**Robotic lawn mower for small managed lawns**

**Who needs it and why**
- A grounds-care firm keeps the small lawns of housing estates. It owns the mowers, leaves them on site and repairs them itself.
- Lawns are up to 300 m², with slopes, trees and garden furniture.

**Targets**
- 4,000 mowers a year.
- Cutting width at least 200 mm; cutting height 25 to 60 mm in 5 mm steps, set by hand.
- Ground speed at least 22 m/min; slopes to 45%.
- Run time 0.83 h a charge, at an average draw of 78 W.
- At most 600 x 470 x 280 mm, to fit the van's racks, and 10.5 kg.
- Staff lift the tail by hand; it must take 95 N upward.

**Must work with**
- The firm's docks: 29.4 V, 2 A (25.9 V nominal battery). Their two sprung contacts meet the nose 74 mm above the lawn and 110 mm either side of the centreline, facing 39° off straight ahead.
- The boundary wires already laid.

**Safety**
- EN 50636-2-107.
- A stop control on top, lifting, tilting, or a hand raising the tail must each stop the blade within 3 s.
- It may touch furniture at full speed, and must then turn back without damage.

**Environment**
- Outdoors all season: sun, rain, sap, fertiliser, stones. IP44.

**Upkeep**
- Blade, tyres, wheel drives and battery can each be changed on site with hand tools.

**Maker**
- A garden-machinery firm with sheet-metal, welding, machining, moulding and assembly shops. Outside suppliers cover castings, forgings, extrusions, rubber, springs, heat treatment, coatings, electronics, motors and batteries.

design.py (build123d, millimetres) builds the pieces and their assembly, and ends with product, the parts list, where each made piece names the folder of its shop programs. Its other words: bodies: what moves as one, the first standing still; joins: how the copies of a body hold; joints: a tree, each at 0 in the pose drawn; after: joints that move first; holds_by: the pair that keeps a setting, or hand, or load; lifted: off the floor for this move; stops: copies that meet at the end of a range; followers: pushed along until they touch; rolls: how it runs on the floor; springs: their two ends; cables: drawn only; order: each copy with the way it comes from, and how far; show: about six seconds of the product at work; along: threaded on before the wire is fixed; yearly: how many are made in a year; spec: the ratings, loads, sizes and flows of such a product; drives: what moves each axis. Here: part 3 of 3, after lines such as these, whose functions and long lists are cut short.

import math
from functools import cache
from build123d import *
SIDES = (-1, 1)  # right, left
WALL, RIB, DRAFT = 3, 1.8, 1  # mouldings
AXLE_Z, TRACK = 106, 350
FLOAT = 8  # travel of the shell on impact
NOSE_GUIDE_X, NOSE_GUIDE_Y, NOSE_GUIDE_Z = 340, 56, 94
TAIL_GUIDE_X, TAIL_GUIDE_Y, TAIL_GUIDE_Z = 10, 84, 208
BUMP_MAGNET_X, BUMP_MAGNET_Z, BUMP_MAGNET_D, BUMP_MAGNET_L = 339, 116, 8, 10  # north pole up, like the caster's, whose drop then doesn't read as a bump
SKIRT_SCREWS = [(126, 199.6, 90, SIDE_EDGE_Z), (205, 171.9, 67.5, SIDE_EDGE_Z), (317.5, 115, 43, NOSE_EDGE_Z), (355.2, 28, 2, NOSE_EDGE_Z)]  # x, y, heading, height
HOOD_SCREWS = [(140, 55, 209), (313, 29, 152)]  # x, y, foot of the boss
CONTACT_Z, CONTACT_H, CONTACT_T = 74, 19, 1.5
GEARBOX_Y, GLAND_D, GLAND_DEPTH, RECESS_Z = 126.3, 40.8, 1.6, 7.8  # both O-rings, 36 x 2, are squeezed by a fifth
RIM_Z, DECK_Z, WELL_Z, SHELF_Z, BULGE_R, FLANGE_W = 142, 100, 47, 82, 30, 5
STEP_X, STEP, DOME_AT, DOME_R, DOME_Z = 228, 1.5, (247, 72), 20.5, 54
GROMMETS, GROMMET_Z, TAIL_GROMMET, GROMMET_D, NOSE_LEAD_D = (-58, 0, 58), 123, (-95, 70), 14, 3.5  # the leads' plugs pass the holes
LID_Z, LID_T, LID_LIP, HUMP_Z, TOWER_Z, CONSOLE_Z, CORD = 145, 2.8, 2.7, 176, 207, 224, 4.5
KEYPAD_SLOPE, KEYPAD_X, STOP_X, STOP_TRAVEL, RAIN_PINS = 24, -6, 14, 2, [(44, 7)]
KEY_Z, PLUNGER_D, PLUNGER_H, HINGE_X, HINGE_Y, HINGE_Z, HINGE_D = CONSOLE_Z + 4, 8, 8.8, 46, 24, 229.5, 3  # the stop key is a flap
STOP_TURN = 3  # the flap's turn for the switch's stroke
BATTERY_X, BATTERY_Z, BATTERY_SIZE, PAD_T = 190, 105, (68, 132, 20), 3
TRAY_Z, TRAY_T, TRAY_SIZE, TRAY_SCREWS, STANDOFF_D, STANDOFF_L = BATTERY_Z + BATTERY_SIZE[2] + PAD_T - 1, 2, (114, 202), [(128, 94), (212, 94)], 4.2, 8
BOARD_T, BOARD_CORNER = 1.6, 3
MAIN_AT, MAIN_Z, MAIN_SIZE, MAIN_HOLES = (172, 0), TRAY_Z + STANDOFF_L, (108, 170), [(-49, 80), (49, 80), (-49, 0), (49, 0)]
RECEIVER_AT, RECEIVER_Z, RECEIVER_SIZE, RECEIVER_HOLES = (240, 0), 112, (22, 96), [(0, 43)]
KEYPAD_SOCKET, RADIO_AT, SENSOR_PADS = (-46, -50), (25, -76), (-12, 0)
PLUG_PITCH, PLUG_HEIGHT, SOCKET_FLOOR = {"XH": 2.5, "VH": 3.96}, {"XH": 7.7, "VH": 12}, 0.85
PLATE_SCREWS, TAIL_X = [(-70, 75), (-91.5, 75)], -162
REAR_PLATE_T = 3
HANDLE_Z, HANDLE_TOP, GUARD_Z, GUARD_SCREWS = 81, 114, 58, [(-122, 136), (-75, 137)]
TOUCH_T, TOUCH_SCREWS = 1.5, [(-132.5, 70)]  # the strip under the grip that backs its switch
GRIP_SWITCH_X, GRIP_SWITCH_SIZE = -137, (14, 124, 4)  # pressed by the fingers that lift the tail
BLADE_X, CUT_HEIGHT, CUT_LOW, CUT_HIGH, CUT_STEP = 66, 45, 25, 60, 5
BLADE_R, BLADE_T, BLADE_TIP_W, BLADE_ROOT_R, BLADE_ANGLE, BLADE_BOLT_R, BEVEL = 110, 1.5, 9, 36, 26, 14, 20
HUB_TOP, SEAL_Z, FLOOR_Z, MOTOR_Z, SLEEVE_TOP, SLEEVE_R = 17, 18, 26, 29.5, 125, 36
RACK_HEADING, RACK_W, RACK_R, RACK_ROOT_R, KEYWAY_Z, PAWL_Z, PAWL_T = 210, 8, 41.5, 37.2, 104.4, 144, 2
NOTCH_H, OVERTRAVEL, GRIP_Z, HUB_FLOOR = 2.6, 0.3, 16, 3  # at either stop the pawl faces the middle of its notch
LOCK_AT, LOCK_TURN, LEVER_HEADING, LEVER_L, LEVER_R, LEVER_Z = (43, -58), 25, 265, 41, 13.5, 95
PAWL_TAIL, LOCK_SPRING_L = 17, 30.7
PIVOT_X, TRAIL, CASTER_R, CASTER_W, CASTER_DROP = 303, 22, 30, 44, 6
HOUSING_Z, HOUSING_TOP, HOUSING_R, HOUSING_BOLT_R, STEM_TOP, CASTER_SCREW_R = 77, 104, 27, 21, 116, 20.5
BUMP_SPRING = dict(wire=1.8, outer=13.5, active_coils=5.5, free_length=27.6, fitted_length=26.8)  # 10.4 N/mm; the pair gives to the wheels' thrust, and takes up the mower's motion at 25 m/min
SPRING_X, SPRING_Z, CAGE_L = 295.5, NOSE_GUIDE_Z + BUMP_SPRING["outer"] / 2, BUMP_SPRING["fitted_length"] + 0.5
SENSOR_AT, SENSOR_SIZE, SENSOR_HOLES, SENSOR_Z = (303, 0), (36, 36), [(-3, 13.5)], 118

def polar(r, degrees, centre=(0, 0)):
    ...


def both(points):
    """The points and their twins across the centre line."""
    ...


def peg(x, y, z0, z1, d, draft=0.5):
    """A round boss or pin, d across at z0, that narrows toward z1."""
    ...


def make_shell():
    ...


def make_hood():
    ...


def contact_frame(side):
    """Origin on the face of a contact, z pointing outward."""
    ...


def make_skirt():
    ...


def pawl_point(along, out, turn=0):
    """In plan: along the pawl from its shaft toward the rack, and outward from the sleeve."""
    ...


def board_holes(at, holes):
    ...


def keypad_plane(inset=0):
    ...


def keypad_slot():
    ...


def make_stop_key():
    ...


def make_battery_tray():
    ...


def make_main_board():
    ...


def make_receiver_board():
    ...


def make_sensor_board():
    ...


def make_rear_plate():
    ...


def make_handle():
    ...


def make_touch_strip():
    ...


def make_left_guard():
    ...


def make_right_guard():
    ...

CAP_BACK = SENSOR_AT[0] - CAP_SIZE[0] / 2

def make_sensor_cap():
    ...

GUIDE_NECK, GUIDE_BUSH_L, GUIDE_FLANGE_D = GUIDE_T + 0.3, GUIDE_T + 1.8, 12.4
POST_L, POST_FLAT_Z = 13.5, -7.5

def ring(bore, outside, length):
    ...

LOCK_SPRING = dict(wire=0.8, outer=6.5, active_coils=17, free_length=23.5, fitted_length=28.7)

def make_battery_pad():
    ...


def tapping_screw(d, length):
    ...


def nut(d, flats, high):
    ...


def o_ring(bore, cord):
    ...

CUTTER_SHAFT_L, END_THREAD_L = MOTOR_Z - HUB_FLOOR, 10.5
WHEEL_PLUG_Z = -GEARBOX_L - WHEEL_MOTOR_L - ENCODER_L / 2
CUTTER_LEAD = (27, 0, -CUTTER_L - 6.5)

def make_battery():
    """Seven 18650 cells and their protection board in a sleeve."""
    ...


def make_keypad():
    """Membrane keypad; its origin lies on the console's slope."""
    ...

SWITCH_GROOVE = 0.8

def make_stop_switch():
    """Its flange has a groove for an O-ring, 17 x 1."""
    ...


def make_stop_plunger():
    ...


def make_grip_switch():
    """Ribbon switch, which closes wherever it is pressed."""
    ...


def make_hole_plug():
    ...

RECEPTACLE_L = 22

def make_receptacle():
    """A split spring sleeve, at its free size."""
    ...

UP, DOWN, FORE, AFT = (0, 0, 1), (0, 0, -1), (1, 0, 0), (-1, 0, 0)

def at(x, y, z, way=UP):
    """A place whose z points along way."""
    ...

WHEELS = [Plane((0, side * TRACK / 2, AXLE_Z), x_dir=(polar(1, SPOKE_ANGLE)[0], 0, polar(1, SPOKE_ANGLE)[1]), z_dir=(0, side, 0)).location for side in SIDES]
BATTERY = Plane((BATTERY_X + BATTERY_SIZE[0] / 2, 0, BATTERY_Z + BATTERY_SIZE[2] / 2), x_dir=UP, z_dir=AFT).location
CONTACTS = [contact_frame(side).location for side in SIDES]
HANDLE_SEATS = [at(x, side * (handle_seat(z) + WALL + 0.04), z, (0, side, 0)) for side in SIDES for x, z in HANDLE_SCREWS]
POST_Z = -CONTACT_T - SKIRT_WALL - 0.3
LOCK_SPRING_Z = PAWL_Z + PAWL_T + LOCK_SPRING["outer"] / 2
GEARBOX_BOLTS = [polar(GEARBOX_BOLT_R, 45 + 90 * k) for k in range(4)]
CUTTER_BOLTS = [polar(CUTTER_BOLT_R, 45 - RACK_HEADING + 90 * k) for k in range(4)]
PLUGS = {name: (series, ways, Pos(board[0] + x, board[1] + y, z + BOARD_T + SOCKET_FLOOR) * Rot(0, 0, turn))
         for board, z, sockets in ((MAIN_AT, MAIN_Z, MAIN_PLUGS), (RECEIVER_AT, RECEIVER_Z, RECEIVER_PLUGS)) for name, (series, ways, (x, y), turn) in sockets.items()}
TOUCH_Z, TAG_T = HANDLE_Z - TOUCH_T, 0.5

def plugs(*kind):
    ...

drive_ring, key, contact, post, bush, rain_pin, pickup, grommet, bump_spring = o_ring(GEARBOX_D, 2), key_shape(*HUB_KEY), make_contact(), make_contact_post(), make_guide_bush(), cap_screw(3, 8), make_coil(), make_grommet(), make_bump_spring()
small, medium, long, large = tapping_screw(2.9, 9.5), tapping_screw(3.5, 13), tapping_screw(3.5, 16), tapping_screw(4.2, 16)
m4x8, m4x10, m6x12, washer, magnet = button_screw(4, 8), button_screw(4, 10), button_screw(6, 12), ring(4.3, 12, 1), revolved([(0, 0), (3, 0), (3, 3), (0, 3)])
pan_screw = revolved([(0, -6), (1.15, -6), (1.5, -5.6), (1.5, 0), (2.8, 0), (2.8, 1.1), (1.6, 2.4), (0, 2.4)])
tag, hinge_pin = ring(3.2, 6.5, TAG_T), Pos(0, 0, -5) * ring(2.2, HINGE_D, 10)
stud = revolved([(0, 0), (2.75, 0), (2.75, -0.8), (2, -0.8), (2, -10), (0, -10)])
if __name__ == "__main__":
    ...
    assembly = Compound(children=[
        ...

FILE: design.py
        Pos(*SENSOR_AT, SENSOR_Z) * make_sensor_board(),  # Sensor board-1
        make_sensor_cap(),  # Sensor cap-1
        *[at(SENSOR_AT[0] + x, y, SENSOR_Z + BOARD_T + 2) * tapping_screw(2.9, 13) for x, y in both(SENSOR_HOLES)],  # Sensor screw
        # electrics
        BATTERY * make_battery(),  # Battery-1
        Pos(BATTERY_X, 0, TRAY_Z - PAD_T) * make_battery_pad(),  # Battery pad-1
        Pos(0, 0, TRAY_Z) * make_battery_tray(),  # Battery tray-1
        *[at(x, y, TRAY_Z + TRAY_T) * medium for x, y in both(TRAY_SCREWS)],  # Tray screw
        *[Pos(x, y, TRAY_Z) * ring(3, STANDOFF_D, STANDOFF_L) for x, y in board_holes(MAIN_AT, MAIN_HOLES)],  # Standoff
        Pos(*MAIN_AT, MAIN_Z) * make_main_board(),  # Main board-1
        *[Pos(x, y, MAIN_Z + BOARD_T) * pan_screw for x, y in board_holes(MAIN_AT, MAIN_HOLES)],  # Board screw
        Pos(*RECEIVER_AT, RECEIVER_Z) * make_receiver_board(),  # Receiver board-1
        *[at(x, y, RECEIVER_Z + BOARD_T) * tapping_screw(2.9, 8) for x, y in board_holes(RECEIVER_AT, RECEIVER_HOLES)],  # Receiver screw
        *plugs("XH", 2),  # Plug XH2
        *plugs("XH", 4),  # Plug XH4
        *plugs("XH", 6),  # Plug XH6
        *plugs("VH", 2),  # Plug VH2
        *plugs("VH", 5),  # Plug VH5
        *plugs("VH", 6),  # Plug VH6
        *[Pos(x, y, DOME_Z + WALL) * pickup for x, y in both([DOME_AT])],  # Pickup coil
        keypad_plane().location * make_keypad(),  # Keypad-1
        Pos(STOP_X, 0, CONSOLE_Z) * make_stop_switch(),  # Stop switch-1
        Pos(STOP_X, 0, CONSOLE_Z + SWITCH_GROOVE / 2) * o_ring(17, 1),  # Switch ring-1
        Pos(STOP_X, 0, CONSOLE_Z) * make_stop_plunger(),  # Stop plunger-1
        at(STOP_X, 0, CONSOLE_Z - LID_T, DOWN) * nut(16, 19, 3),  # Switch nut-1
        make_stop_key(),  # Stop key-1
        *[at(HINGE_X, side * HINGE_Y, HINGE_Z, (0, 1, 0)) * hinge_pin for side in SIDES],  # Hinge pin
        *[Pos(x, y, CONSOLE_Z) * ring(3.6, 7.5, 1) for x, y in both(RAIN_PINS)],  # Rain washer
        *[Pos(x, y, CONSOLE_Z + 1) * rain_pin for x, y in both(RAIN_PINS)],  # Rain pin
        *[at(x, y, CONSOLE_Z - LID_T, DOWN) * tag for x, y in both(RAIN_PINS)],  # Rain tag
        *[at(x, y, CONSOLE_Z - LID_T - TAG_T, DOWN) * nut(3, 5.5, 2.4) for x, y in both(RAIN_PINS)],  # Rain nut
        # tail
        make_handle(),  # Handle-1
        Pos(0, 0, TOUCH_Z) * make_touch_strip(),  # Touch strip-1
        *[at(x, y, TOUCH_Z, DOWN) * small for x, y in both(TOUCH_SCREWS)],  # Touch screw
        Pos(GRIP_SWITCH_X, 0, TOUCH_Z - GRIP_SWITCH_SIZE[2]) * make_grip_switch(),  # Grip switch-1
        *[place * ring(4.3, 9, 0.8) for place in HANDLE_SEATS],  # Handle washer
        *[place * Pos(0, 0, 0.8) * m4x8 for place in HANDLE_SEATS],  # Handle screw
        make_right_guard(),  # Right guard-1
        make_left_guard(),  # Left guard-1
        *[at(x, y, HANDLE_Z - WALL, DOWN) * medium for x, y in both(GUARD_SCREWS)],  # Guard screw
        *[at(x, y, GUARD_Z, DOWN) * make_hole_plug() for x, y in both(GUARD_SCREWS[:1])],  # Hole plug
        Pos(0, 0, WELL_Z - REAR_PLATE_T) * make_rear_plate(),  # Rear plate-1
        *[at(x, y, WELL_Z - REAR_PLATE_T, DOWN) * long for x, y in both(PLATE_SCREWS)],  # Plate screw
        # shell
        make_shell(),  # Shell-1
        make_hood(),  # Hood-1
        *[at(x, y, z - 2.5, DOWN) * small for x, y, z in both(HOOD_SCREWS)],  # Hood screw
        make_skirt(),  # Skirt-1
        *[at(x, y, z, DOWN) * small for x, y, _, z in both(SKIRT_SCREWS)],  # Skirt screw
        *[place * contact for place in CONTACTS],  # Contact
        *[place * Pos(0, 0, -CONTACT_T) * stud for place in CONTACTS],  # Contact stud
        *[place * Pos(0, 0, POST_Z) * post for place in CONTACTS],  # Contact post
        *[place * Pos(0, 0, POST_Z - POST_L) * make_receptacle() for place in CONTACTS],  # Contact plug
        Pos(BUMP_MAGNET_X, 0, BUMP_MAGNET_Z) * peg(0, 0, 0, BUMP_MAGNET_L, BUMP_MAGNET_D, 0),  # Bump magnet-1
        *[at(SPRING_X, side * NOSE_GUIDE_Y, SPRING_Z, FORE) * bump_spring for side in SIDES],  # Bump spring
        *[at(NOSE_GUIDE_X, side * NOSE_GUIDE_Y, NOSE_GUIDE_Z, DOWN) * bush for side in SIDES],  # Guide bush
        *[at(TAIL_GUIDE_X, side * TAIL_GUIDE_Y, TAIL_GUIDE_Z) * bush for side in SIDES],  # Guide bush
        *[at(NOSE_GUIDE_X, side * NOSE_GUIDE_Y, NOSE_GUIDE_Z - GUIDE_BUSH_L, DOWN) * washer for side in SIDES],  # Guide washer
        *[at(TAIL_GUIDE_X, side * TAIL_GUIDE_Y, TAIL_GUIDE_Z + GUIDE_BUSH_L) * washer for side in SIDES],  # Guide washer
        *[at(NOSE_GUIDE_X, side * NOSE_GUIDE_Y, NOSE_GUIDE_Z - GUIDE_BUSH_L - 1, DOWN) * large for side in SIDES],  # Guide screw
        *[at(TAIL_GUIDE_X, side * TAIL_GUIDE_Y, TAIL_GUIDE_Z + GUIDE_BUSH_L + 1) * large for side in SIDES],  # Guide screw
    ])


# ---------------------------------------------------------------- product
def made(name, material, finish, **more):
    return {name: {"folder": name.lower().replace(" ", "_"), "material": material, "finish": finish, **more}}


def bought(what, *names, **more):
    return {name: {"bought": what, **more} for name in names}


def thread(d, pitch, start, end, male=False):
    return {"male": male, "d": d, "pitch": pitch, "from": list(start), "to": list(end)}


def copies(name, count, first=1):
    return [f"{name}-{k}" for k in range(first, first + count)]


def of_side(k, **counts):
    """The copies on the right (k = 1) or left (k = 2), by piece and number a side."""
    return [copy for name, count in counts.items() for copy in copies(name.replace("_", " "), count, (k - 1) * count + 1)]


def put(what, way=None, travel=30, **more):
    return {"put": [what] if isinstance(what, str) else what, **({"from": list(way), "travel": travel} if way else {}), **more}


def drive_steps(k):
    """One wheel drive, built aside and pushed into the tub."""
    out, radial = Vector(0, SIDES[k - 1], 0), Plane(WHEELS[k - 1]).x_dir
    bearings = [put([f"Wheel bearing outer-{n}", f"Wheel bearing inner-{n}"], out, 40) for n in (2 * k - 1, 2 * k)]
    return [
        {"group": f"drive {k}", "steps": [
            put([f"Gearmotor-{k}", f"Gearmotor shaft-{k}"]), put(f"Motor plate-{k}", out), put(of_side(k, Gearbox_screw=4), out), put(f"Motor key-{k}", path=[list(radial * 3), list(out * 25)]), put(f"Wheel shaft-{k}", out),
            put(f"Drive ring-{2 * k}", out, 60), put(f"Wheel support-{k}", out, 70), *bearings, put(f"Key-{k}", path=[list(radial * 2), list(out * 25)]), put(f"Bearing circlip-{k}", out), put(f"Wheel seal-{k}", out),
            put(f"Wheel hub-{k}", out), put(f"Hub washer-{k}", out), put(f"Hub screw-{k}", out), put(f"Drive ring-{2 * k - 1}", -out, 120)]},
        put(f"@drive {k}", out, 125), put(of_side(k, Support_screw=4), out, 60)]


def wheel_steps(k):
    out = Vector(0, SIDES[k - 1], 0)
    return [{"group": f"wheel {k}", "steps": [put(f"Wheel rim-{k}"), put(f"Tyre-{k}", out, 50), put(f"Wheel disc-{k}", out, 50), put(of_side(k, Disc_screw=6), -out)]},
            put(f"@wheel {k}", out, 60), put(of_side(k, Wheel_screw=3), out), put(f"Wheel cap-{k}", out)]


def contact_steps(k):
    out = contact_frame(SIDES[k - 1]).z_dir
    return [{"group": f"contact {k}", "steps": [put(f"Contact-{k}"), put(f"Contact stud-{k}", -out, 15)]}, put(f"@contact {k}", out, 20), put(f"Contact post-{k}", -out, 15)]


def lead(d, finish, *points):
    """A cable through (body, point, direction); the body is the frame where it is left out."""
    return {"d": d, "finish": finish, "through": [[p[0] if len(p) > 2 else "frame", list(p[-2]), list(p[-1])] for p in points]}


def plug(name, way=DOWN, along=0):
    """Where a lead enters the top of its plug."""
    series, _, place = PLUGS[name]
    return tuple((place * Pos(along, 0, PLUG_HEIGHT[series] - 0.5)).position), way


def wheel_lead(side, name):
    y = side * (GEARBOX_Y + WHEEL_PLUG_Z)
    return lead(4.5, "grey plastic", ((0, y, AXLE_Z + 16.3), UP), ((0, y + side * 22, 141), (0, side, 0)), ((36, side * 75, 131), FORE), ((74, side * 76, 133), (1, -side * 0.1, 0.2)),
                ((96, side * 53, 155), (0.5, -side, 0.8)), ((110, side * 33, 166), (1, -side * 0.6, 0)), plug(name))


def charge_lead(side, finish):
    frame = contact_frame(side)
    tail, inside = frame.origin + frame.z_dir * (POST_Z - POST_L - RECEPTACLE_L), ((256, side * GROMMETS[-1], GROMMET_Z), AFT)
    onward = [((240, 55, 149), (0.1, 0.2, 1)), ((226, 62, 164), (-1, 0.2, 0))] if side > 0 else [((238, -54, 144), (-0.1, 0.3, 1)), ((236, -22, 167), (0, 1, 0)), ((235, 43, 167), (-0.4, 1, 0))]
    return lead(NOSE_LEAD_D, finish, ("shell", tail, -frame.z_dir), ((293, side * 76, 90), (-0.2, side * 0.1, 1)), ((292, side * 69, 113), (-0.4, -side * 0.6, 0.8)), ((275, side * GROMMETS[-1], GROMMET_Z), AFT), inside, *onward, plug("charge", along=-side * 2))


GEARMOTOR = "brushed DC motor 36 mm with planetary gearbox 100:1, 24 V, 20 W, 3 N m, keyed shaft, encoder and side socket"
CUTTER_MOTOR = "brushed DC motor 63 mm, 24 V, 70 W, 2400 rpm, 0.28 N m, tapped shaft end, encoder and thermistor"
STOP_SWITCH = "sealed push button 16 mm, momentary, two break contacts, 30 V 3 A, with return spring and nut"
WHEEL_BEARING, CASTER_BEARING, BEARING_STEEL = "ball bearing 6000-2RS, 10 x 26 x 8", "ball bearing 608-2RS, 8 x 22 x 7", dict(material="steel 100Cr6", finish="steel")
BLACK, STEEL, BRIGHT, RUBBER = "#262729 plastic", "stainless steel", "#d2d6da zinc steel", "black rubber"
WHEEL_PARTS = dict(Gearmotor_shaft=1, Wheel_shaft=1, Motor_key=1, Key=1, Wheel_bearing_inner=2, Wheel_hub=1, Hub_washer=1, Hub_screw=1, Wheel_rim=1, Tyre=1, Wheel_disc=1, Disc_screw=6, Wheel_screw=3, Wheel_cap=1)
PLUG_KINDS = [f"{series}{ways}" for series, ways, _ in PLUGS.values()]
RACK_OUT = (*polar(1, RACK_HEADING), 0)

product = {
    "name": "Robotic lawn mower",
    "yearly": 4000,
    "pieces": {
        **made("Shell", "ASA", "#555451 paint"), **made("Hood", "ASA", "#18181a paint"), **made("Skirt", "ASA", "#383837 plastic"),
        **made("Tub", "ABS", "#333335 plastic"), **made("Lid", "ASA", BLACK), **made("Stop key", "ASA", "#c0281e plastic"),
        **made("Handle", "ASA", "#333335 plastic"), **made("Left guard", "ASA", BLACK), **made("Right guard", "ASA", BLACK), **made("Rear plate", "aluminium 5052-H32", "#38383a paint"),
        **made("Tyre", "rubber EPDM", RUBBER), **made("Wheel disc", "ASA", "#aaabad plastic"), **made("Wheel rim", "ABS", BLACK), **made("Wheel cap", "ASA", "#929294 plastic"),
        **made("Motor plate", "aluminium 6061-T6", "black anodised"), **made("Wheel support", "aluminium 6061-T6", "black anodised"),
        **made("Wheel shaft", "stainless steel 303", STEEL), **made("Wheel hub", "stainless steel 303", STEEL),
        **made("Sleeve", "PBT-GF30", BLACK), **made("Collar", "PBT-GF30", "#3c3d40 plastic"), **made("Blade", "stainless steel 420", STEEL), **made("Blade hub", "aluminium 6061-T6", "aluminium"),
        **made("Lock shaft", "stainless steel 304", STEEL), **made("Lock lever", "stainless steel 304", STEEL), **made("Pawl", "stainless steel 420", STEEL), **made("Lock spring", "stainless steel 304", STEEL),
        **made("Nose bracket", "PA6-GF30", BLACK), **made("Sensor cap", "ABS", BLACK), **made("Caster housing", "free-cutting steel 11SMnPb30", "#55565a zinc steel"),
        **made("Caster stem", "stainless steel 303", STEEL), **made("Caster arm", "stainless steel 304", STEEL), **made("Caster axle", "stainless steel 303", STEEL),
        **made("Caster wheel", "PA6-GF30", "#2e2e30 plastic"), **made("Caster cover", "PA6-GF30", "#2e2e30 plastic"),
        **made("Guide bush", "acetal (POM)", "white plastic"), **made("Bump spring", "stainless steel 304", STEEL),
        **made("Contact", "stainless steel 304", "polished stainless steel"), **made("Contact post", "brass C360", "nickel"),
        **made("Battery tray", "galvanised steel DX51D", "zinc steel"), **made("Battery pad", "foam", "black foam"), **made("Touch strip", "stainless steel 304", STEEL),
        **made("Main board", "FR4", "green plastic"), **made("Receiver board", "FR4", "green plastic"), **made("Sensor board", "FR4", "green plastic"),
        **bought(GEARMOTOR, "Gearmotor", material="steel and zinc", finish="zinc steel", grams=450, threads=[thread(3, 0.5, (x, y, 0), (x, y, -7)) for x, y in GEARBOX_BOLTS]),
        **bought(GEARMOTOR, "Gearmotor shaft", material="steel C45", finish="steel", grams=11),
        **bought(CUTTER_MOTOR, "Cutter motor", material="steel", finish="zinc steel", grams=1050, threads=[thread(5, 0.8, (x, y, 0), (x, y, -8)) for x, y in CUTTER_BOLTS]),
        **bought(CUTTER_MOTOR, "Cutter shaft", material="steel C45", finish="steel", grams=13, threads=[thread(4, 0.7, (0, 0, CUTTER_SHAFT_L), (0, 0, CUTTER_SHAFT_L - END_THREAD_L))]),
        **bought("lithium-ion battery pack, seven 18650 cells, 25.9 V 2.5 Ah, with protection board and thermistor", "Battery", material="cells in a PVC sleeve", finish="#2f62c4 plastic", grams=370),
        **bought("membrane keypad, five keys and three lamps, self-adhesive, with a bare flat tail 11 wide for a 10-way ZIF socket", "Keypad", material="polyester", finish="#4a4c50 plastic", grams=5),
        **bought(STOP_SWITCH, "Stop switch", material="PA6", finish=BLACK, grams=10, threads=[thread(16, 1, (0, 0, 0), (0, 0, -11), male=True)]),
        **bought(STOP_SWITCH, "Stop plunger", material="ABS", finish="white plastic", grams=1),
        **bought("panel nut M16x1", "Switch nut", material="brass", finish="nickel", grams=3, threads=[thread(16, 1, (0, 0, 0), (0, 0, 3))]),
        **{f"Plug {kind}": {"bought": f"keyed crimp plug JST {kind[:2]}, {kind[2:]} ways, on its lead", "material": "PA66", "finish": "white plastic", "grams": 0.6} for kind in PLUG_KINDS},
        **bought("ferrite pickup coil 14 x 30, 150 mH, with lead and plug", "Pickup coil", material="ferrite and copper", finish="copper", grams=22),
        **bought("closed-cell EPDM foam sealing cord 4.5 mm, joined to a ring", "Lid seal", material="foam", finish="#d8d8d4 rubber", grams=10),
        **{name: {"bought": f"bonded sealing washer {size} x 1, nitrile lip", "material": "stainless steel", "finish": STEEL, "grams": 0.3}
           for name, size in (("Rain washer", "M3, 3.6 x 7.5"), ("Lid washer", "M4, 4.9 x 8.6"), ("Cutter washer", "M5, 5.7 x 9"))},
        **bought("self-adhesive membrane vent 16 mm, for pressure and sound", "Vent", material="polyester", finish="white plastic", grams=0.1),
        **bought("sealed ribbon switch 14 x 4 x 124, self-adhesive, closes at 5 N under a finger, with end resistor and lead", "Grip switch", material="PVC", finish=RUBBER, grams=9),

        **bought("insulated bullet receptacle 4 mm, crimped on its lead", "Contact plug", material="brass in nylon", finish="#2f62c4 plastic", grams=1),
        **bought("rubber sealing grommet for a 14 mm hole and 3 mm wall, on its 3.5 mm lead", "Grommet", material="rubber", finish=RUBBER, grams=1.4),
        **bought("rotary shaft seal 15 x 26 x 7, type A, nbr", "Wheel seal", material="rubber", finish=RUBBER, grams=5.5),
        **bought("rotary shaft seal 8 x 22 x 7, type A, nbr", "Cutter seal", material="rubber", finish=RUBBER, grams=4.5),
        **bought("internal circlip DIN 472, 26 x 1.2", "Bearing circlip", material="spring steel", finish="blackened steel", grams=1.6, flexible=True),
        **bought("parallel key DIN 6885 A 3 x 3 x 10", "Key", material="steel C45", finish="steel", grams=0.7), **bought("parallel key DIN 6885 A 2 x 2 x 12", "Motor key", material="steel C45", finish="steel", grams=0.4),
        **bought("coiled spring pin ISO 8751 3 x 10, light duty", "Hinge pin", material="stainless spring steel", finish=STEEL, grams=0.25),
        **bought("hole plug 8 mm, domed head 11", "Hole plug", material="PA6", finish=BLACK, grams=0.3),
        **bought("large washer ISO 7093 M6 x 18", "Axle washer", material="stainless steel", finish=STEEL, grams=2.8),
        **bought("flanged plastic bush 10 x 12 x 7", "Stem bush", material="acetal", finish="#8a8a80 plastic", grams=0.6),
        **bought("large washer ISO 7093 M4 x 12", "Hub washer", "Pawl washer", "Guide washer", material="stainless steel", finish=STEEL, grams=0.8),
        **bought("solder tag M3", "Rain tag", material="brass", finish="tin", grams=0.1),
        **bought("weld stud ISO 13918 PT M4 x 10", "Contact stud", material="stainless steel 304", finish=STEEL, grams=1.1, threads=[thread(4, 0.7, (0, 0, -0.8), (0, 0, -10), male=True)]),
        # each bearing is one sealed unit, drawn as its two rings
        **bought(WHEEL_BEARING, "Wheel bearing outer", grams=13, **BEARING_STEEL), **bought(WHEEL_BEARING, "Wheel bearing inner", grams=6, **BEARING_STEEL),
        **bought(CASTER_BEARING, "Caster bearing outer", grams=9, **BEARING_STEEL), **bought(CASTER_BEARING, "Caster bearing inner", grams=3, **BEARING_STEEL),
        **bought("ORING 36x2", "Drive ring"), **bought("ORING 71x2.5", "Wiper ring"), **bought("ORING 5.5x2", "Lock ring"), **bought("ORING 17x1", "Switch ring"), **bought("MAGNET 6x3", "Magnet"),
        **bought(f"MAGNET {BUMP_MAGNET_D}x{BUMP_MAGNET_L}", "Bump magnet"), **bought("DIN6799 8", "Stem clip"), **bought("DIN6799 6", "Axle clip"), **bought("ISO4032 M3", "Rain nut"),
        **bought("INSERT M4x4", "Drive insert", "Handle insert", "Nose insert"), **bought("ISO7089 M4", "Handle washer"),
        **bought("STANDOFF M3x8", "Standoff"), **bought("ISO7045 M3x6", "Board screw"),
        **bought("TAPPING 2.9x8", "Receiver screw"), **bought("TAPPING 2.9x13", "Sensor screw"), **bought("TAPPING 2.9x9.5", "Hood screw", "Skirt screw", "Touch screw", finish=BRIGHT), **bought("TAPPING 2.9x25", "Cover screw", finish=BRIGHT),
        **bought("TAPPING 3.5x13", "Disc screw", "Collar screw", "Housing screw", "Tray screw", "Guard screw", finish=BRIGHT), **bought("TAPPING 3.5x16", "Plate screw", finish=BRIGHT),
        **bought("TAPPING 4.2x16", "Lid screw", "Guide screw", finish=BRIGHT),
        **bought("ISO4762 M3x8", "Rain pin", material="stainless steel 304", finish=STEEL), **bought("ISO4762 M3x8", "Gearbox screw"), **bought("ISO4762 M4x14", "Support screw", finish="blackened steel"), **bought("ISO4762 M5x10", "Cutter screw"),
        **bought("ISO7380 M4x8", "Wheel screw", "Blade screw", "Pawl screw", "Nose screw", "Handle screw", finish=BRIGHT), **bought("ISO7380 M4x10", "Hub screw", finish=BRIGHT),
        **bought("ISO7380 M4x12", "End screw", finish=BRIGHT), **bought("ISO7380 M6x12", "Caster screw", finish=BRIGHT), **bought("ISO4026 M5x6", "Hub set screw"),
    },
    "bodies": {
        "frame": ["Tub-1"],
        "right wheel": of_side(1, **WHEEL_PARTS),
        "left wheel": of_side(2, **WHEEL_PARTS),
        "carriage": ["Sleeve-1", "Cutter motor-1", "Cutter seal-1", *copies("Cutter washer", 4), *copies("Cutter screw", 4)],
        "blade": ["Cutter shaft-1", "Blade hub-1", "End screw-1", "Blade-1", *copies("Hub set screw", 2), *copies("Blade screw", 4)],
        "lock": ["Lock shaft-1", "Lock ring-1", "Lock lever-1", "Pawl-1", "Pawl washer-1", "Pawl screw-1"],
        "caster": ["Caster stem-1", "Stem clip-1", "Magnet-1", "Caster arm-1", "Caster axle-1", "Axle clip-1", "Axle washer-1", *copies("Caster screw", 2), *copies("Caster bearing inner", 2)],
        "caster wheel": ["Caster wheel-1", "Caster cover-1", *copies("Cover screw", 3), *copies("Caster bearing outer", 2)],
        "shell": ["Shell-1", "Hood-1", "Skirt-1", "Bump magnet-1", *copies("Hood screw", 4), *copies("Skirt screw", 8),
                  *[copy for name in ("Contact", "Contact stud", "Contact post", "Contact plug", "Guide bush", "Guide washer", "Guide screw") for copy in copies(name, 2)]],
        "stop key": ["Stop key-1"],
        "stop plunger": ["Stop plunger-1"],
    },
    # Set screws, contact posts and the screws of hubs, wheels, blade, cutter, pawl and caster carry a locking patch; the O-rings are greased
    "joins": [
        *[[copy, "Tub-1", "press"] for copy in copies("Drive insert", 8) + copies("Handle insert", 4) + copies("Nose insert", 4)],  # set with heat, and drawn as set, at the size of their holes
        *[[f"Wheel bearing outer-{n}", f"Wheel support-{(n + 1) // 2}", "press"] for n in range(1, 5)],  # a push fit between shoulder and circlip
        *[[f"Wheel seal-{k}", f"Wheel support-{k}", "press"] for k in (1, 2)],  # seals and bushes come oversize and are drawn as fitted
        *[[f"Wheel cap-{k}", f"Wheel disc-{k}", "snap"] for k in (1, 2)],
        *[[f"Contact stud-{k}", f"Contact-{k}", "weld"] for k in (1, 2)],
        *[[f"Stem bush-{k}", "Caster housing-1", "press"] for k in (1, 2)],
        *[[f"Caster bearing outer-{k}", "Caster wheel-1", "glue"] for k in (1, 2)],
        *[[f"Contact plug-{k}", f"Contact post-{k}", "press"] for k in (1, 2)],  # its split sleeve springs onto the pin and pulls off by hand
        *[[f"Pickup coil-{k}", "Tub-1", "glue"] for k in (1, 2)],
        ["Cutter seal-1", "Sleeve-1", "press"], ["Lock lever-1", "Lock shaft-1", "weld"], ["Magnet-1", "Caster stem-1", "glue"], ["Bump magnet-1", "Shell-1", "glue"],
        *[[f"Hinge pin-{k}", "Lid-1", "press"] for k in (1, 2)],  # pins and plugs spring into their holes and are drawn as fitted
        *[[f"Hole plug-{k}", f"{name} guard-1", "press"] for k, name in ((1, "Right"), (2, "Left"))],
        *[[copy, "Battery tray-1", "press"] for copy in copies("Standoff", 6)],
        ["Keypad-1", "Lid-1", "glue"], ["Vent-1", "Lid-1", "glue"], ["Battery pad-1", "Battery tray-1", "glue"], ["Grip switch-1", "Touch strip-1", "glue"],  # self-adhesive
    ],
    "joints": [
        {"name": "right wheel", "type": "hinge", "on": "frame", "moves": "right wheel", "at": [0, -TRACK / 2, AXLE_Z], "axis": [0, 1, 0]},
        {"name": "left wheel", "type": "hinge", "on": "frame", "moves": "left wheel", "at": [0, TRACK / 2, AXLE_Z], "axis": [0, 1, 0]},
        {"name": "height lock", "type": "hinge", "on": "frame", "moves": "lock", "at": [*LOCK_AT, DECK_Z], "axis": UP, "range": [0, LOCK_TURN]},
        {"name": "cutting height", "type": "slide", "on": "frame", "moves": "carriage", "at": [BLADE_X, 0, DECK_Z], "axis": UP, "range": [CUT_LOW - CUT_HEIGHT, CUT_HIGH + OVERTRAVEL - CUT_HEIGHT],
         "after": {"height lock": LOCK_TURN}, "holds_by": ["Wiper ring-1", "Sleeve-1"]},  # the ring's drag bears the carriage while the pawl is open
        {"name": "blade", "type": "hinge", "on": "carriage", "moves": "blade", "at": [BLADE_X, 0, CUT_HEIGHT + MOTOR_Z], "axis": UP},
        {"name": "caster", "type": "turn-slide", "on": "frame", "moves": "caster", "at": [PIVOT_X, 0, HOUSING_Z], "axis": UP, "range": [-CASTER_DROP, 0], "lifted": True, "holds_by": "load"},
        {"name": "caster roll", "type": "hinge", "on": "caster", "moves": "caster wheel", "at": [PIVOT_X - TRAIL, 0, CASTER_R], "axis": [0, 1, 0]},
        {"name": "shell float", "type": "slide", "on": "frame", "moves": "shell", "at": [NOSE_GUIDE_X, 0, NOSE_GUIDE_Z], "axis": FORE, "range": [-FLOAT, 0]},
        {"name": "stop key", "type": "hinge", "on": "frame", "moves": "stop key", "at": [HINGE_X, 0, HINGE_Z], "axis": [0, -1, 0], "range": [0, STOP_TURN], "holds_by": ["Stop key-1", "Stop plunger-1"]},
        {"name": "stop plunger", "type": "slide", "on": "frame", "moves": "stop plunger", "at": [STOP_X, 0, CONSOLE_Z], "axis": UP, "range": [-STOP_TRAVEL, 0], "holds_by": ["Stop plunger-1", "Stop switch-1"]},
    ],
    "followers": [{"joint": "stop plunger", "between": ["Stop plunger-1", "Stop key-1"], "toward": 1}],  # the switch's own spring lifts the key
    "stops": [
        {"joint": "stop key", "at": 0, "between": ["Stop key-1", "Lid-1"]},
        {"joint": "height lock", "at": 0, "between": ["Pawl-1", "Sleeve-1"]}, {"joint": "height lock", "at": LOCK_TURN, "between": ["Pawl-1", "Tub-1"]},
        {"joint": "cutting height", "at": CUT_LOW - CUT_HEIGHT, "between": ["Sleeve-1", "Tub-1"]}, {"joint": "cutting height", "at": CUT_HIGH + OVERTRAVEL - CUT_HEIGHT, "between": ["Sleeve-1", "Lid-1"]},
        {"joint": "shell float", "at": 0, "between": ["Guide bush-1", "Nose bracket-1"]}, {"joint": "shell float", "at": -FLOAT, "between": ["Guide bush-1", "Nose bracket-1"]},
    ],
    "springs": [
        {"copy": "Lock spring-1", "from": ["lock", [*pawl_point(-PAWL_TAIL, 0), LOCK_SPRING_Z]], "to": ["frame", [*pawl_point(-PAWL_TAIL, LOCK_SPRING["fitted_length"]), LOCK_SPRING_Z]]},
        *[{"copy": f"Bump spring-{k}", "from": ["frame", [SPRING_X, side * NOSE_GUIDE_Y, SPRING_Z]], "to": ["shell", [SPRING_X + BUMP_SPRING["fitted_length"], side * NOSE_GUIDE_Y, SPRING_Z]]} for k, side in enumerate(SIDES, 1)],
    ],
    # Wheels: 38 rpm on 212 mm tyres is 25 m/min; a 45% slope asks 2.7 N m of each, in grass and at 10.5 kg. Blade: 2400 rpm, 27.6 m/s at the tips, clockwise from above, which tightens its end screw.
    # The chassis, without the caster that drops out of it, has its weight 70 ahead of the axle and 119 high: it stays on the stem up to 59%, and to 50% in grass.
    "drives": [
        *[{"joint": f"{name} wheel", "by": [f"Gearmotor-{k}", f"Gearmotor shaft-{k}"], "rated": 3, "peak": 5, "speed": 228} for k, name in ((1, "right"), (2, "left"))],
        {"joint": "blade", "by": ["Cutter motor-1", "Cutter shaft-1"], "rated": 0.28, "peak": 0.6, "speed": 14400},
    ],
    "rolls": {"along": FORE, "wheels": [["right wheel", "Tyre-1"], ["left wheel", "Tyre-2"], ["caster roll", "Caster wheel-1"]]},
    # Rails: battery 25.9 V, 10.6 A at most -> doubled plug pins, 15 A fuse -> main board. Charge contacts 29.4 V 2 A -> 3 A fuse, diode, shunt and switch Q5 -> battery.
    #   Switched rail 25.9 V, 0.4 A: the ON key opens Q3, the controller holds it, and the OFF key or the controller drops it; the dock feeds it too, through a damping resistor. It supplies the relays' coils and the step-down U1.
    #   5 V, 1 A (U1): encoders, gate driver. 3.3 V, 0.3 A (U2): controller and clock, gyroscope and tilt sensor, radio, receiver, Hall sensors, grip switch, keypad.
    # Wheel motors, 1 A, 1.8 A peak: bridges U4 and U5 with current limits, through relay K2, which at rest shorts both motors; six-core leads that also carry the encoders.
    # Cutter motor, 3.5 A, limited to 7 A pulse by pulse: 16 A relay K1, which at rest brakes it through a resistor, and MOSFET Q1; six-core lead with its encoder and thermistor, looped for the height's range.
    # Stop switch: four-core lead; one contact opens both relays' coils, the other clears a latch that only the START key sets. OFF and a watchdog clear it too.
    # Keypad: flat tail into a ZIF socket. Rain pins: two leads, through a filter against static, to an analogue input. Handle: two-core lead from the grip switch, which has a resistor across its far end; a closed switch or an open core stops the blade.
    # Pickup coils -> receiver board -> four-core lead to two analogue inputs. Lift and bump Hall sensors: sensor board with a soldered four-core lead; an open core reads as a fault.
    "cables": [
        lead(5, "red plastic", ((BATTERY_X - BATTERY_SIZE[0] / 2, 56, 115), AFT), ((126, 64, 117), (-1, 0.3, 0)), ((82, 81, 145), (0, -0.1, 1)), ((115, 74, 170), (1, -0.2, 0)), plug("battery")),
        wheel_lead(-1, "right"), wheel_lead(1, "left"),
        lead(5, "black plastic", ("carriage", (BLADE_X + CUTTER_LEAD[0], 0, CUT_HEIGHT + MOTOR_Z - CUTTER_LEAD[2]), FORE), ((134, 28, 161), (0.1, 1, 0.2)), ((160, 46, 170), (1, -0.2, 0)), plug("cutter")),
        lead(0.5, "white plastic", (keypad_slot() + Vector(0, 0, -0.2), DOWN), ((-12, -8, 190), (0.1, -0.4, -1)), ((5, -45, 160), (0.6, -0.6, -0.1)), ((50, -56, 161), FORE), ((96, -42, 140), (1, 0, -0.3)),
             ((MAIN_AT[0] + KEYPAD_SOCKET[0] - 4, KEYPAD_SOCKET[1], MAIN_Z + BOARD_T + 1), FORE)),
        lead(3.5, "grey plastic", ((STOP_X, 0, CONSOLE_Z - 21), DOWN), ((STOP_X + 2, -30, 172), (0.1, -0.6, -0.8)), ((45, -50, 165), FORE), ((136, -72, 161), (1, -0.3, 0)), plug("stop")),
        *[lead(1.5, "blue plastic", ((x, y + math.copysign(3, y), CONSOLE_Z - LID_T - TAG_T), (-1.2, math.copysign(0.6, y), -1)), ((27, y - 19, 208), (-1, -0.5, -0.6)), ((6, y / 4 - 40, 182), (0, -0.3, -1)), ((30, y / 4 - 64, 167), FORE),
               ((145, y / 4 - 82, 166), FORE), plug("rain", along=math.copysign(1.25, y))) for x, y in both(RAIN_PINS)],
        lead(NOSE_LEAD_D, "grey plastic", ((GRIP_SWITCH_X - 4, -GRIP_SWITCH_SIZE[1] / 2, TOUCH_Z - GRIP_SWITCH_SIZE[2] / 2), (0, -1, -0.3)), ((-106, *TAIL_GROMMET), FORE), ((-88, *TAIL_GROMMET), FORE), ((-66, -94, 96), (0.6, 0, 1)),
             ((-20, -98, 131), FORE), ((60, -101, 133), FORE), ((95, -87, 145), (1, 0.5, 0.7)), ((115, -77, 161), (1, 0.7, 0)), plug("touch")),
        lead(3.5, "grey plastic", plug("main", UP), ((240, -19, 148), (0, -0.4, 1)), ((229, -31, 160), (-1, -0.5, 0)), plug("receiver")),
        *[lead(2, "white plastic", ((DOME_AT[0], side * DOME_AT[1], DOME_Z + WALL + 30), UP), ((247, side * 70, 122), (0, -side * 0.1, 1)), ((246, side * 48, 136), (-0.2, -side, 0)), plug(f"{name} coil")) for side, name in zip(SIDES, ("right", "left"))],
        lead(NOSE_LEAD_D, "black plastic", ((SENSOR_AT[0] + SENSOR_PADS[0], 0, SENSOR_Z + BOARD_T + 1.8), (-1, 0, 0.3)), ((CAP_BACK + 1, 0, GROMMET_Z), AFT), ((256, 0, GROMMET_Z), AFT), ((238, -2, 143), (-0.1, -0.2, 1)),
             ((226, -11, 157), (-1, -0.6, 0)), plug("nose")),
        charge_lead(-1, "black plastic"), charge_lead(1, "red plastic"),
    ],
    # The leads come with their plugs and grommets, and are laid as their pieces go in; the lid's are plugged in as it goes on
    "order": [
        put("Tub-1"),
        *[put(of_side(k, Drive_insert=4, Handle_insert=2), (0, side, 0), 10) for k, side in enumerate(SIDES, 1)],
        put(copies("Nose insert", 4) + copies("Grommet", 3), FORE, 12), put("Grommet-4", AFT, 12),
        *drive_steps(1), *drive_steps(2),
        {"group": "cutter", "steps": [put("Sleeve-1"), put(["Cutter motor-1", "Cutter shaft-1"], UP, 130), put(copies("Cutter washer", 4), DOWN), put(copies("Cutter screw", 4), DOWN), put("Cutter seal-1", DOWN)]},
        put("@cutter", UP, 110), put("Wiper ring-1", DOWN, 60), put("Collar-1", DOWN, 60), put(copies("Collar screw", 4), DOWN),
        put("Pawl-1", path=[list(Vector(RACK_OUT) * 6), [0, 0, 30]]),
        {"group": "lock", "steps": [put("Lock shaft-1"), put("Lock lever-1", DOWN, 15), put("Lock ring-1", UP, 50)]},
        put("@lock", DOWN, 60), put("Pawl washer-1", UP), put("Pawl screw-1", UP), put("Lock spring-1", UP),
        {"group": "caster wheel", "steps": [
            put("Caster wheel-1"), *[put([f"Caster bearing outer-{k}", f"Caster bearing inner-{k}"], (0, side, 0), 35) for k, side in enumerate(SIDES, 1)], put("Caster axle-1", (0, -1, 0), 50),
            put("Axle clip-1", path=[[0, 20, 0]]), put("Caster cover-1", (0, 1, 0)), put(copies("Cover screw", 3), (0, -1, 0))]},
        {"group": "caster housing", "steps": [put("Caster housing-1"), put("Stem bush-1", DOWN, 10), put("Stem bush-2", UP, 10)]},
        {"group": "caster", "steps": [put("Caster stem-1"), put("Magnet-1", UP, 10), put("Caster arm-1", DOWN), put("Caster screw-1", DOWN, 15), put("@caster wheel", (0, 1, 0), 60),
                                      put("Axle washer-1", (0, -1, 0), 15), put("Caster screw-2", (0, -1, 0), 15)]},
        {"group": "nose", "steps": [put("Nose bracket-1"), put("@caster housing", DOWN), put(copies("Housing screw", 3), DOWN), put("@caster", DOWN, 45), put("Stem clip-1", AFT, 12),
                                    put("Sensor board-1", UP), put("Sensor cap-1", UP, 50), put(copies("Sensor screw", 2), UP)]},
        put("@nose", FORE, 60), put(copies("Nose screw", 4), FORE),
        put(copies("Pickup coil", 2), UP, 100), put("Receiver board-1", UP, 50), put(copies("Receiver screw", 2), UP), put("Battery-1", UP, 50),
        {"group": "tray", "steps": [put("Battery tray-1"), put(copies("Standoff", 6), DOWN, 15), put("Battery pad-1", DOWN), put("Main board-1", UP), put(copies("Board screw", 6), UP)]},
        put("@tray", UP, 40), put(copies("Tray screw", 4), UP), put([copy for kind in sorted(set(PLUG_KINDS)) for copy in copies(f"Plug {kind}", PLUG_KINDS.count(kind))], UP),
        {"group": "lid", "steps": [put("Lid-1"), put("Lid seal-1", DOWN), put("Vent-1", UP), put("Keypad-1", keypad_plane().z_dir), put("Switch ring-1", UP), put(["Stop switch-1", "Stop plunger-1"], UP), put("Switch nut-1", DOWN),
                                   put(copies("Rain washer", 2), UP), put(copies("Rain pin", 2), UP), put(copies("Rain tag", 2), DOWN), put(copies("Rain nut", 2), DOWN),
                                   put("Stop key-1", UP), *[put(f"Hinge pin-{k}", (0, side, 0), 15) for k, side in enumerate(SIDES, 1)]]},
        put("@lid", UP, 80), put(copies("Lid washer", 12), UP), put(copies("Lid screw", 12), UP),
        {"group": "handle", "steps": [put("Handle-1"), put("Touch strip-1", DOWN), put(copies("Touch screw", 2), DOWN), put("Grip switch-1", DOWN)]},
        put("@handle", AFT, 70), *[put(of_side(k, **{name: 2}), (0, side, 0)) for k, side in enumerate(SIDES, 1) for name in ("Handle_washer", "Handle_screw")],
        put(["Right guard-1", "Left guard-1"], DOWN, 50), put(copies("Guard screw", 4), DOWN, 45), put(copies("Hole plug", 2), DOWN), put("Rear plate-1", DOWN), put(copies("Plate screw", 4), DOWN),
        *wheel_steps(1), *wheel_steps(2),
        {"group": "shell", "steps": [put("Shell-1"), put("Bump magnet-1", DOWN, 50), put("Hood-1", UP), put(copies("Hood screw", 4), DOWN), put("Skirt-1", UP, 220), put(copies("Skirt screw", 8), DOWN, 50), *contact_steps(1), *contact_steps(2)]},
        put(copies("Bump spring", 2), UP), put("@shell", UP, 220), *[put(f"Contact plug-{k}", -contact_frame(side).z_dir, 12) for k, side in enumerate(SIDES, 1)],
        *[put(copies(name, 2, first), way) for first, way in ((1, DOWN), (3, UP)) for name in ("Guide bush", "Guide washer", "Guide screw")],
        put("Blade hub-1", DOWN), put("End screw-1", DOWN), *[put(f"Hub set screw-{k}", (*polar(1, BLADE_ANGLE + 90 * (k - 1)), 0), 30) for k in (1, 2)], put("Blade-1", DOWN), put(copies("Blade screw", 4), DOWN),
    ],
    "show": [
        {"move": {"height lock": LOCK_TURN}, "seconds": 0.4}, {"move": {"cutting height": CUT_LOW - CUT_HEIGHT}, "seconds": 0.7}, {"move": {"height lock": 0}, "seconds": 0.3},
        {"move": {"roll": 700, "blade": -2880}, "seconds": 2.4, "steady": True}, {"move": {"shell float": -FLOAT, "blade": -3240}, "seconds": 0.3},
        {"move": {"shell float": 0, "roll": 500, "caster.turn": 180, "blade": -4320}, "seconds": 1.2},
        {"move": {"stop key": STOP_TURN, "blade": -4680}, "seconds": 0.4}, {"move": {"stop key": 0}, "seconds": 0.3},
    ],
    "spec": {"size": [537, 420, 245], "grams": 9500, "volts": 25.9, "watts": 78, "ip": 44, "run_hours": 0.83, "loads": [{"on": "Handle-1", "newtons": 95, "way": UP, "at": [-137, 0, 95]}]},
}
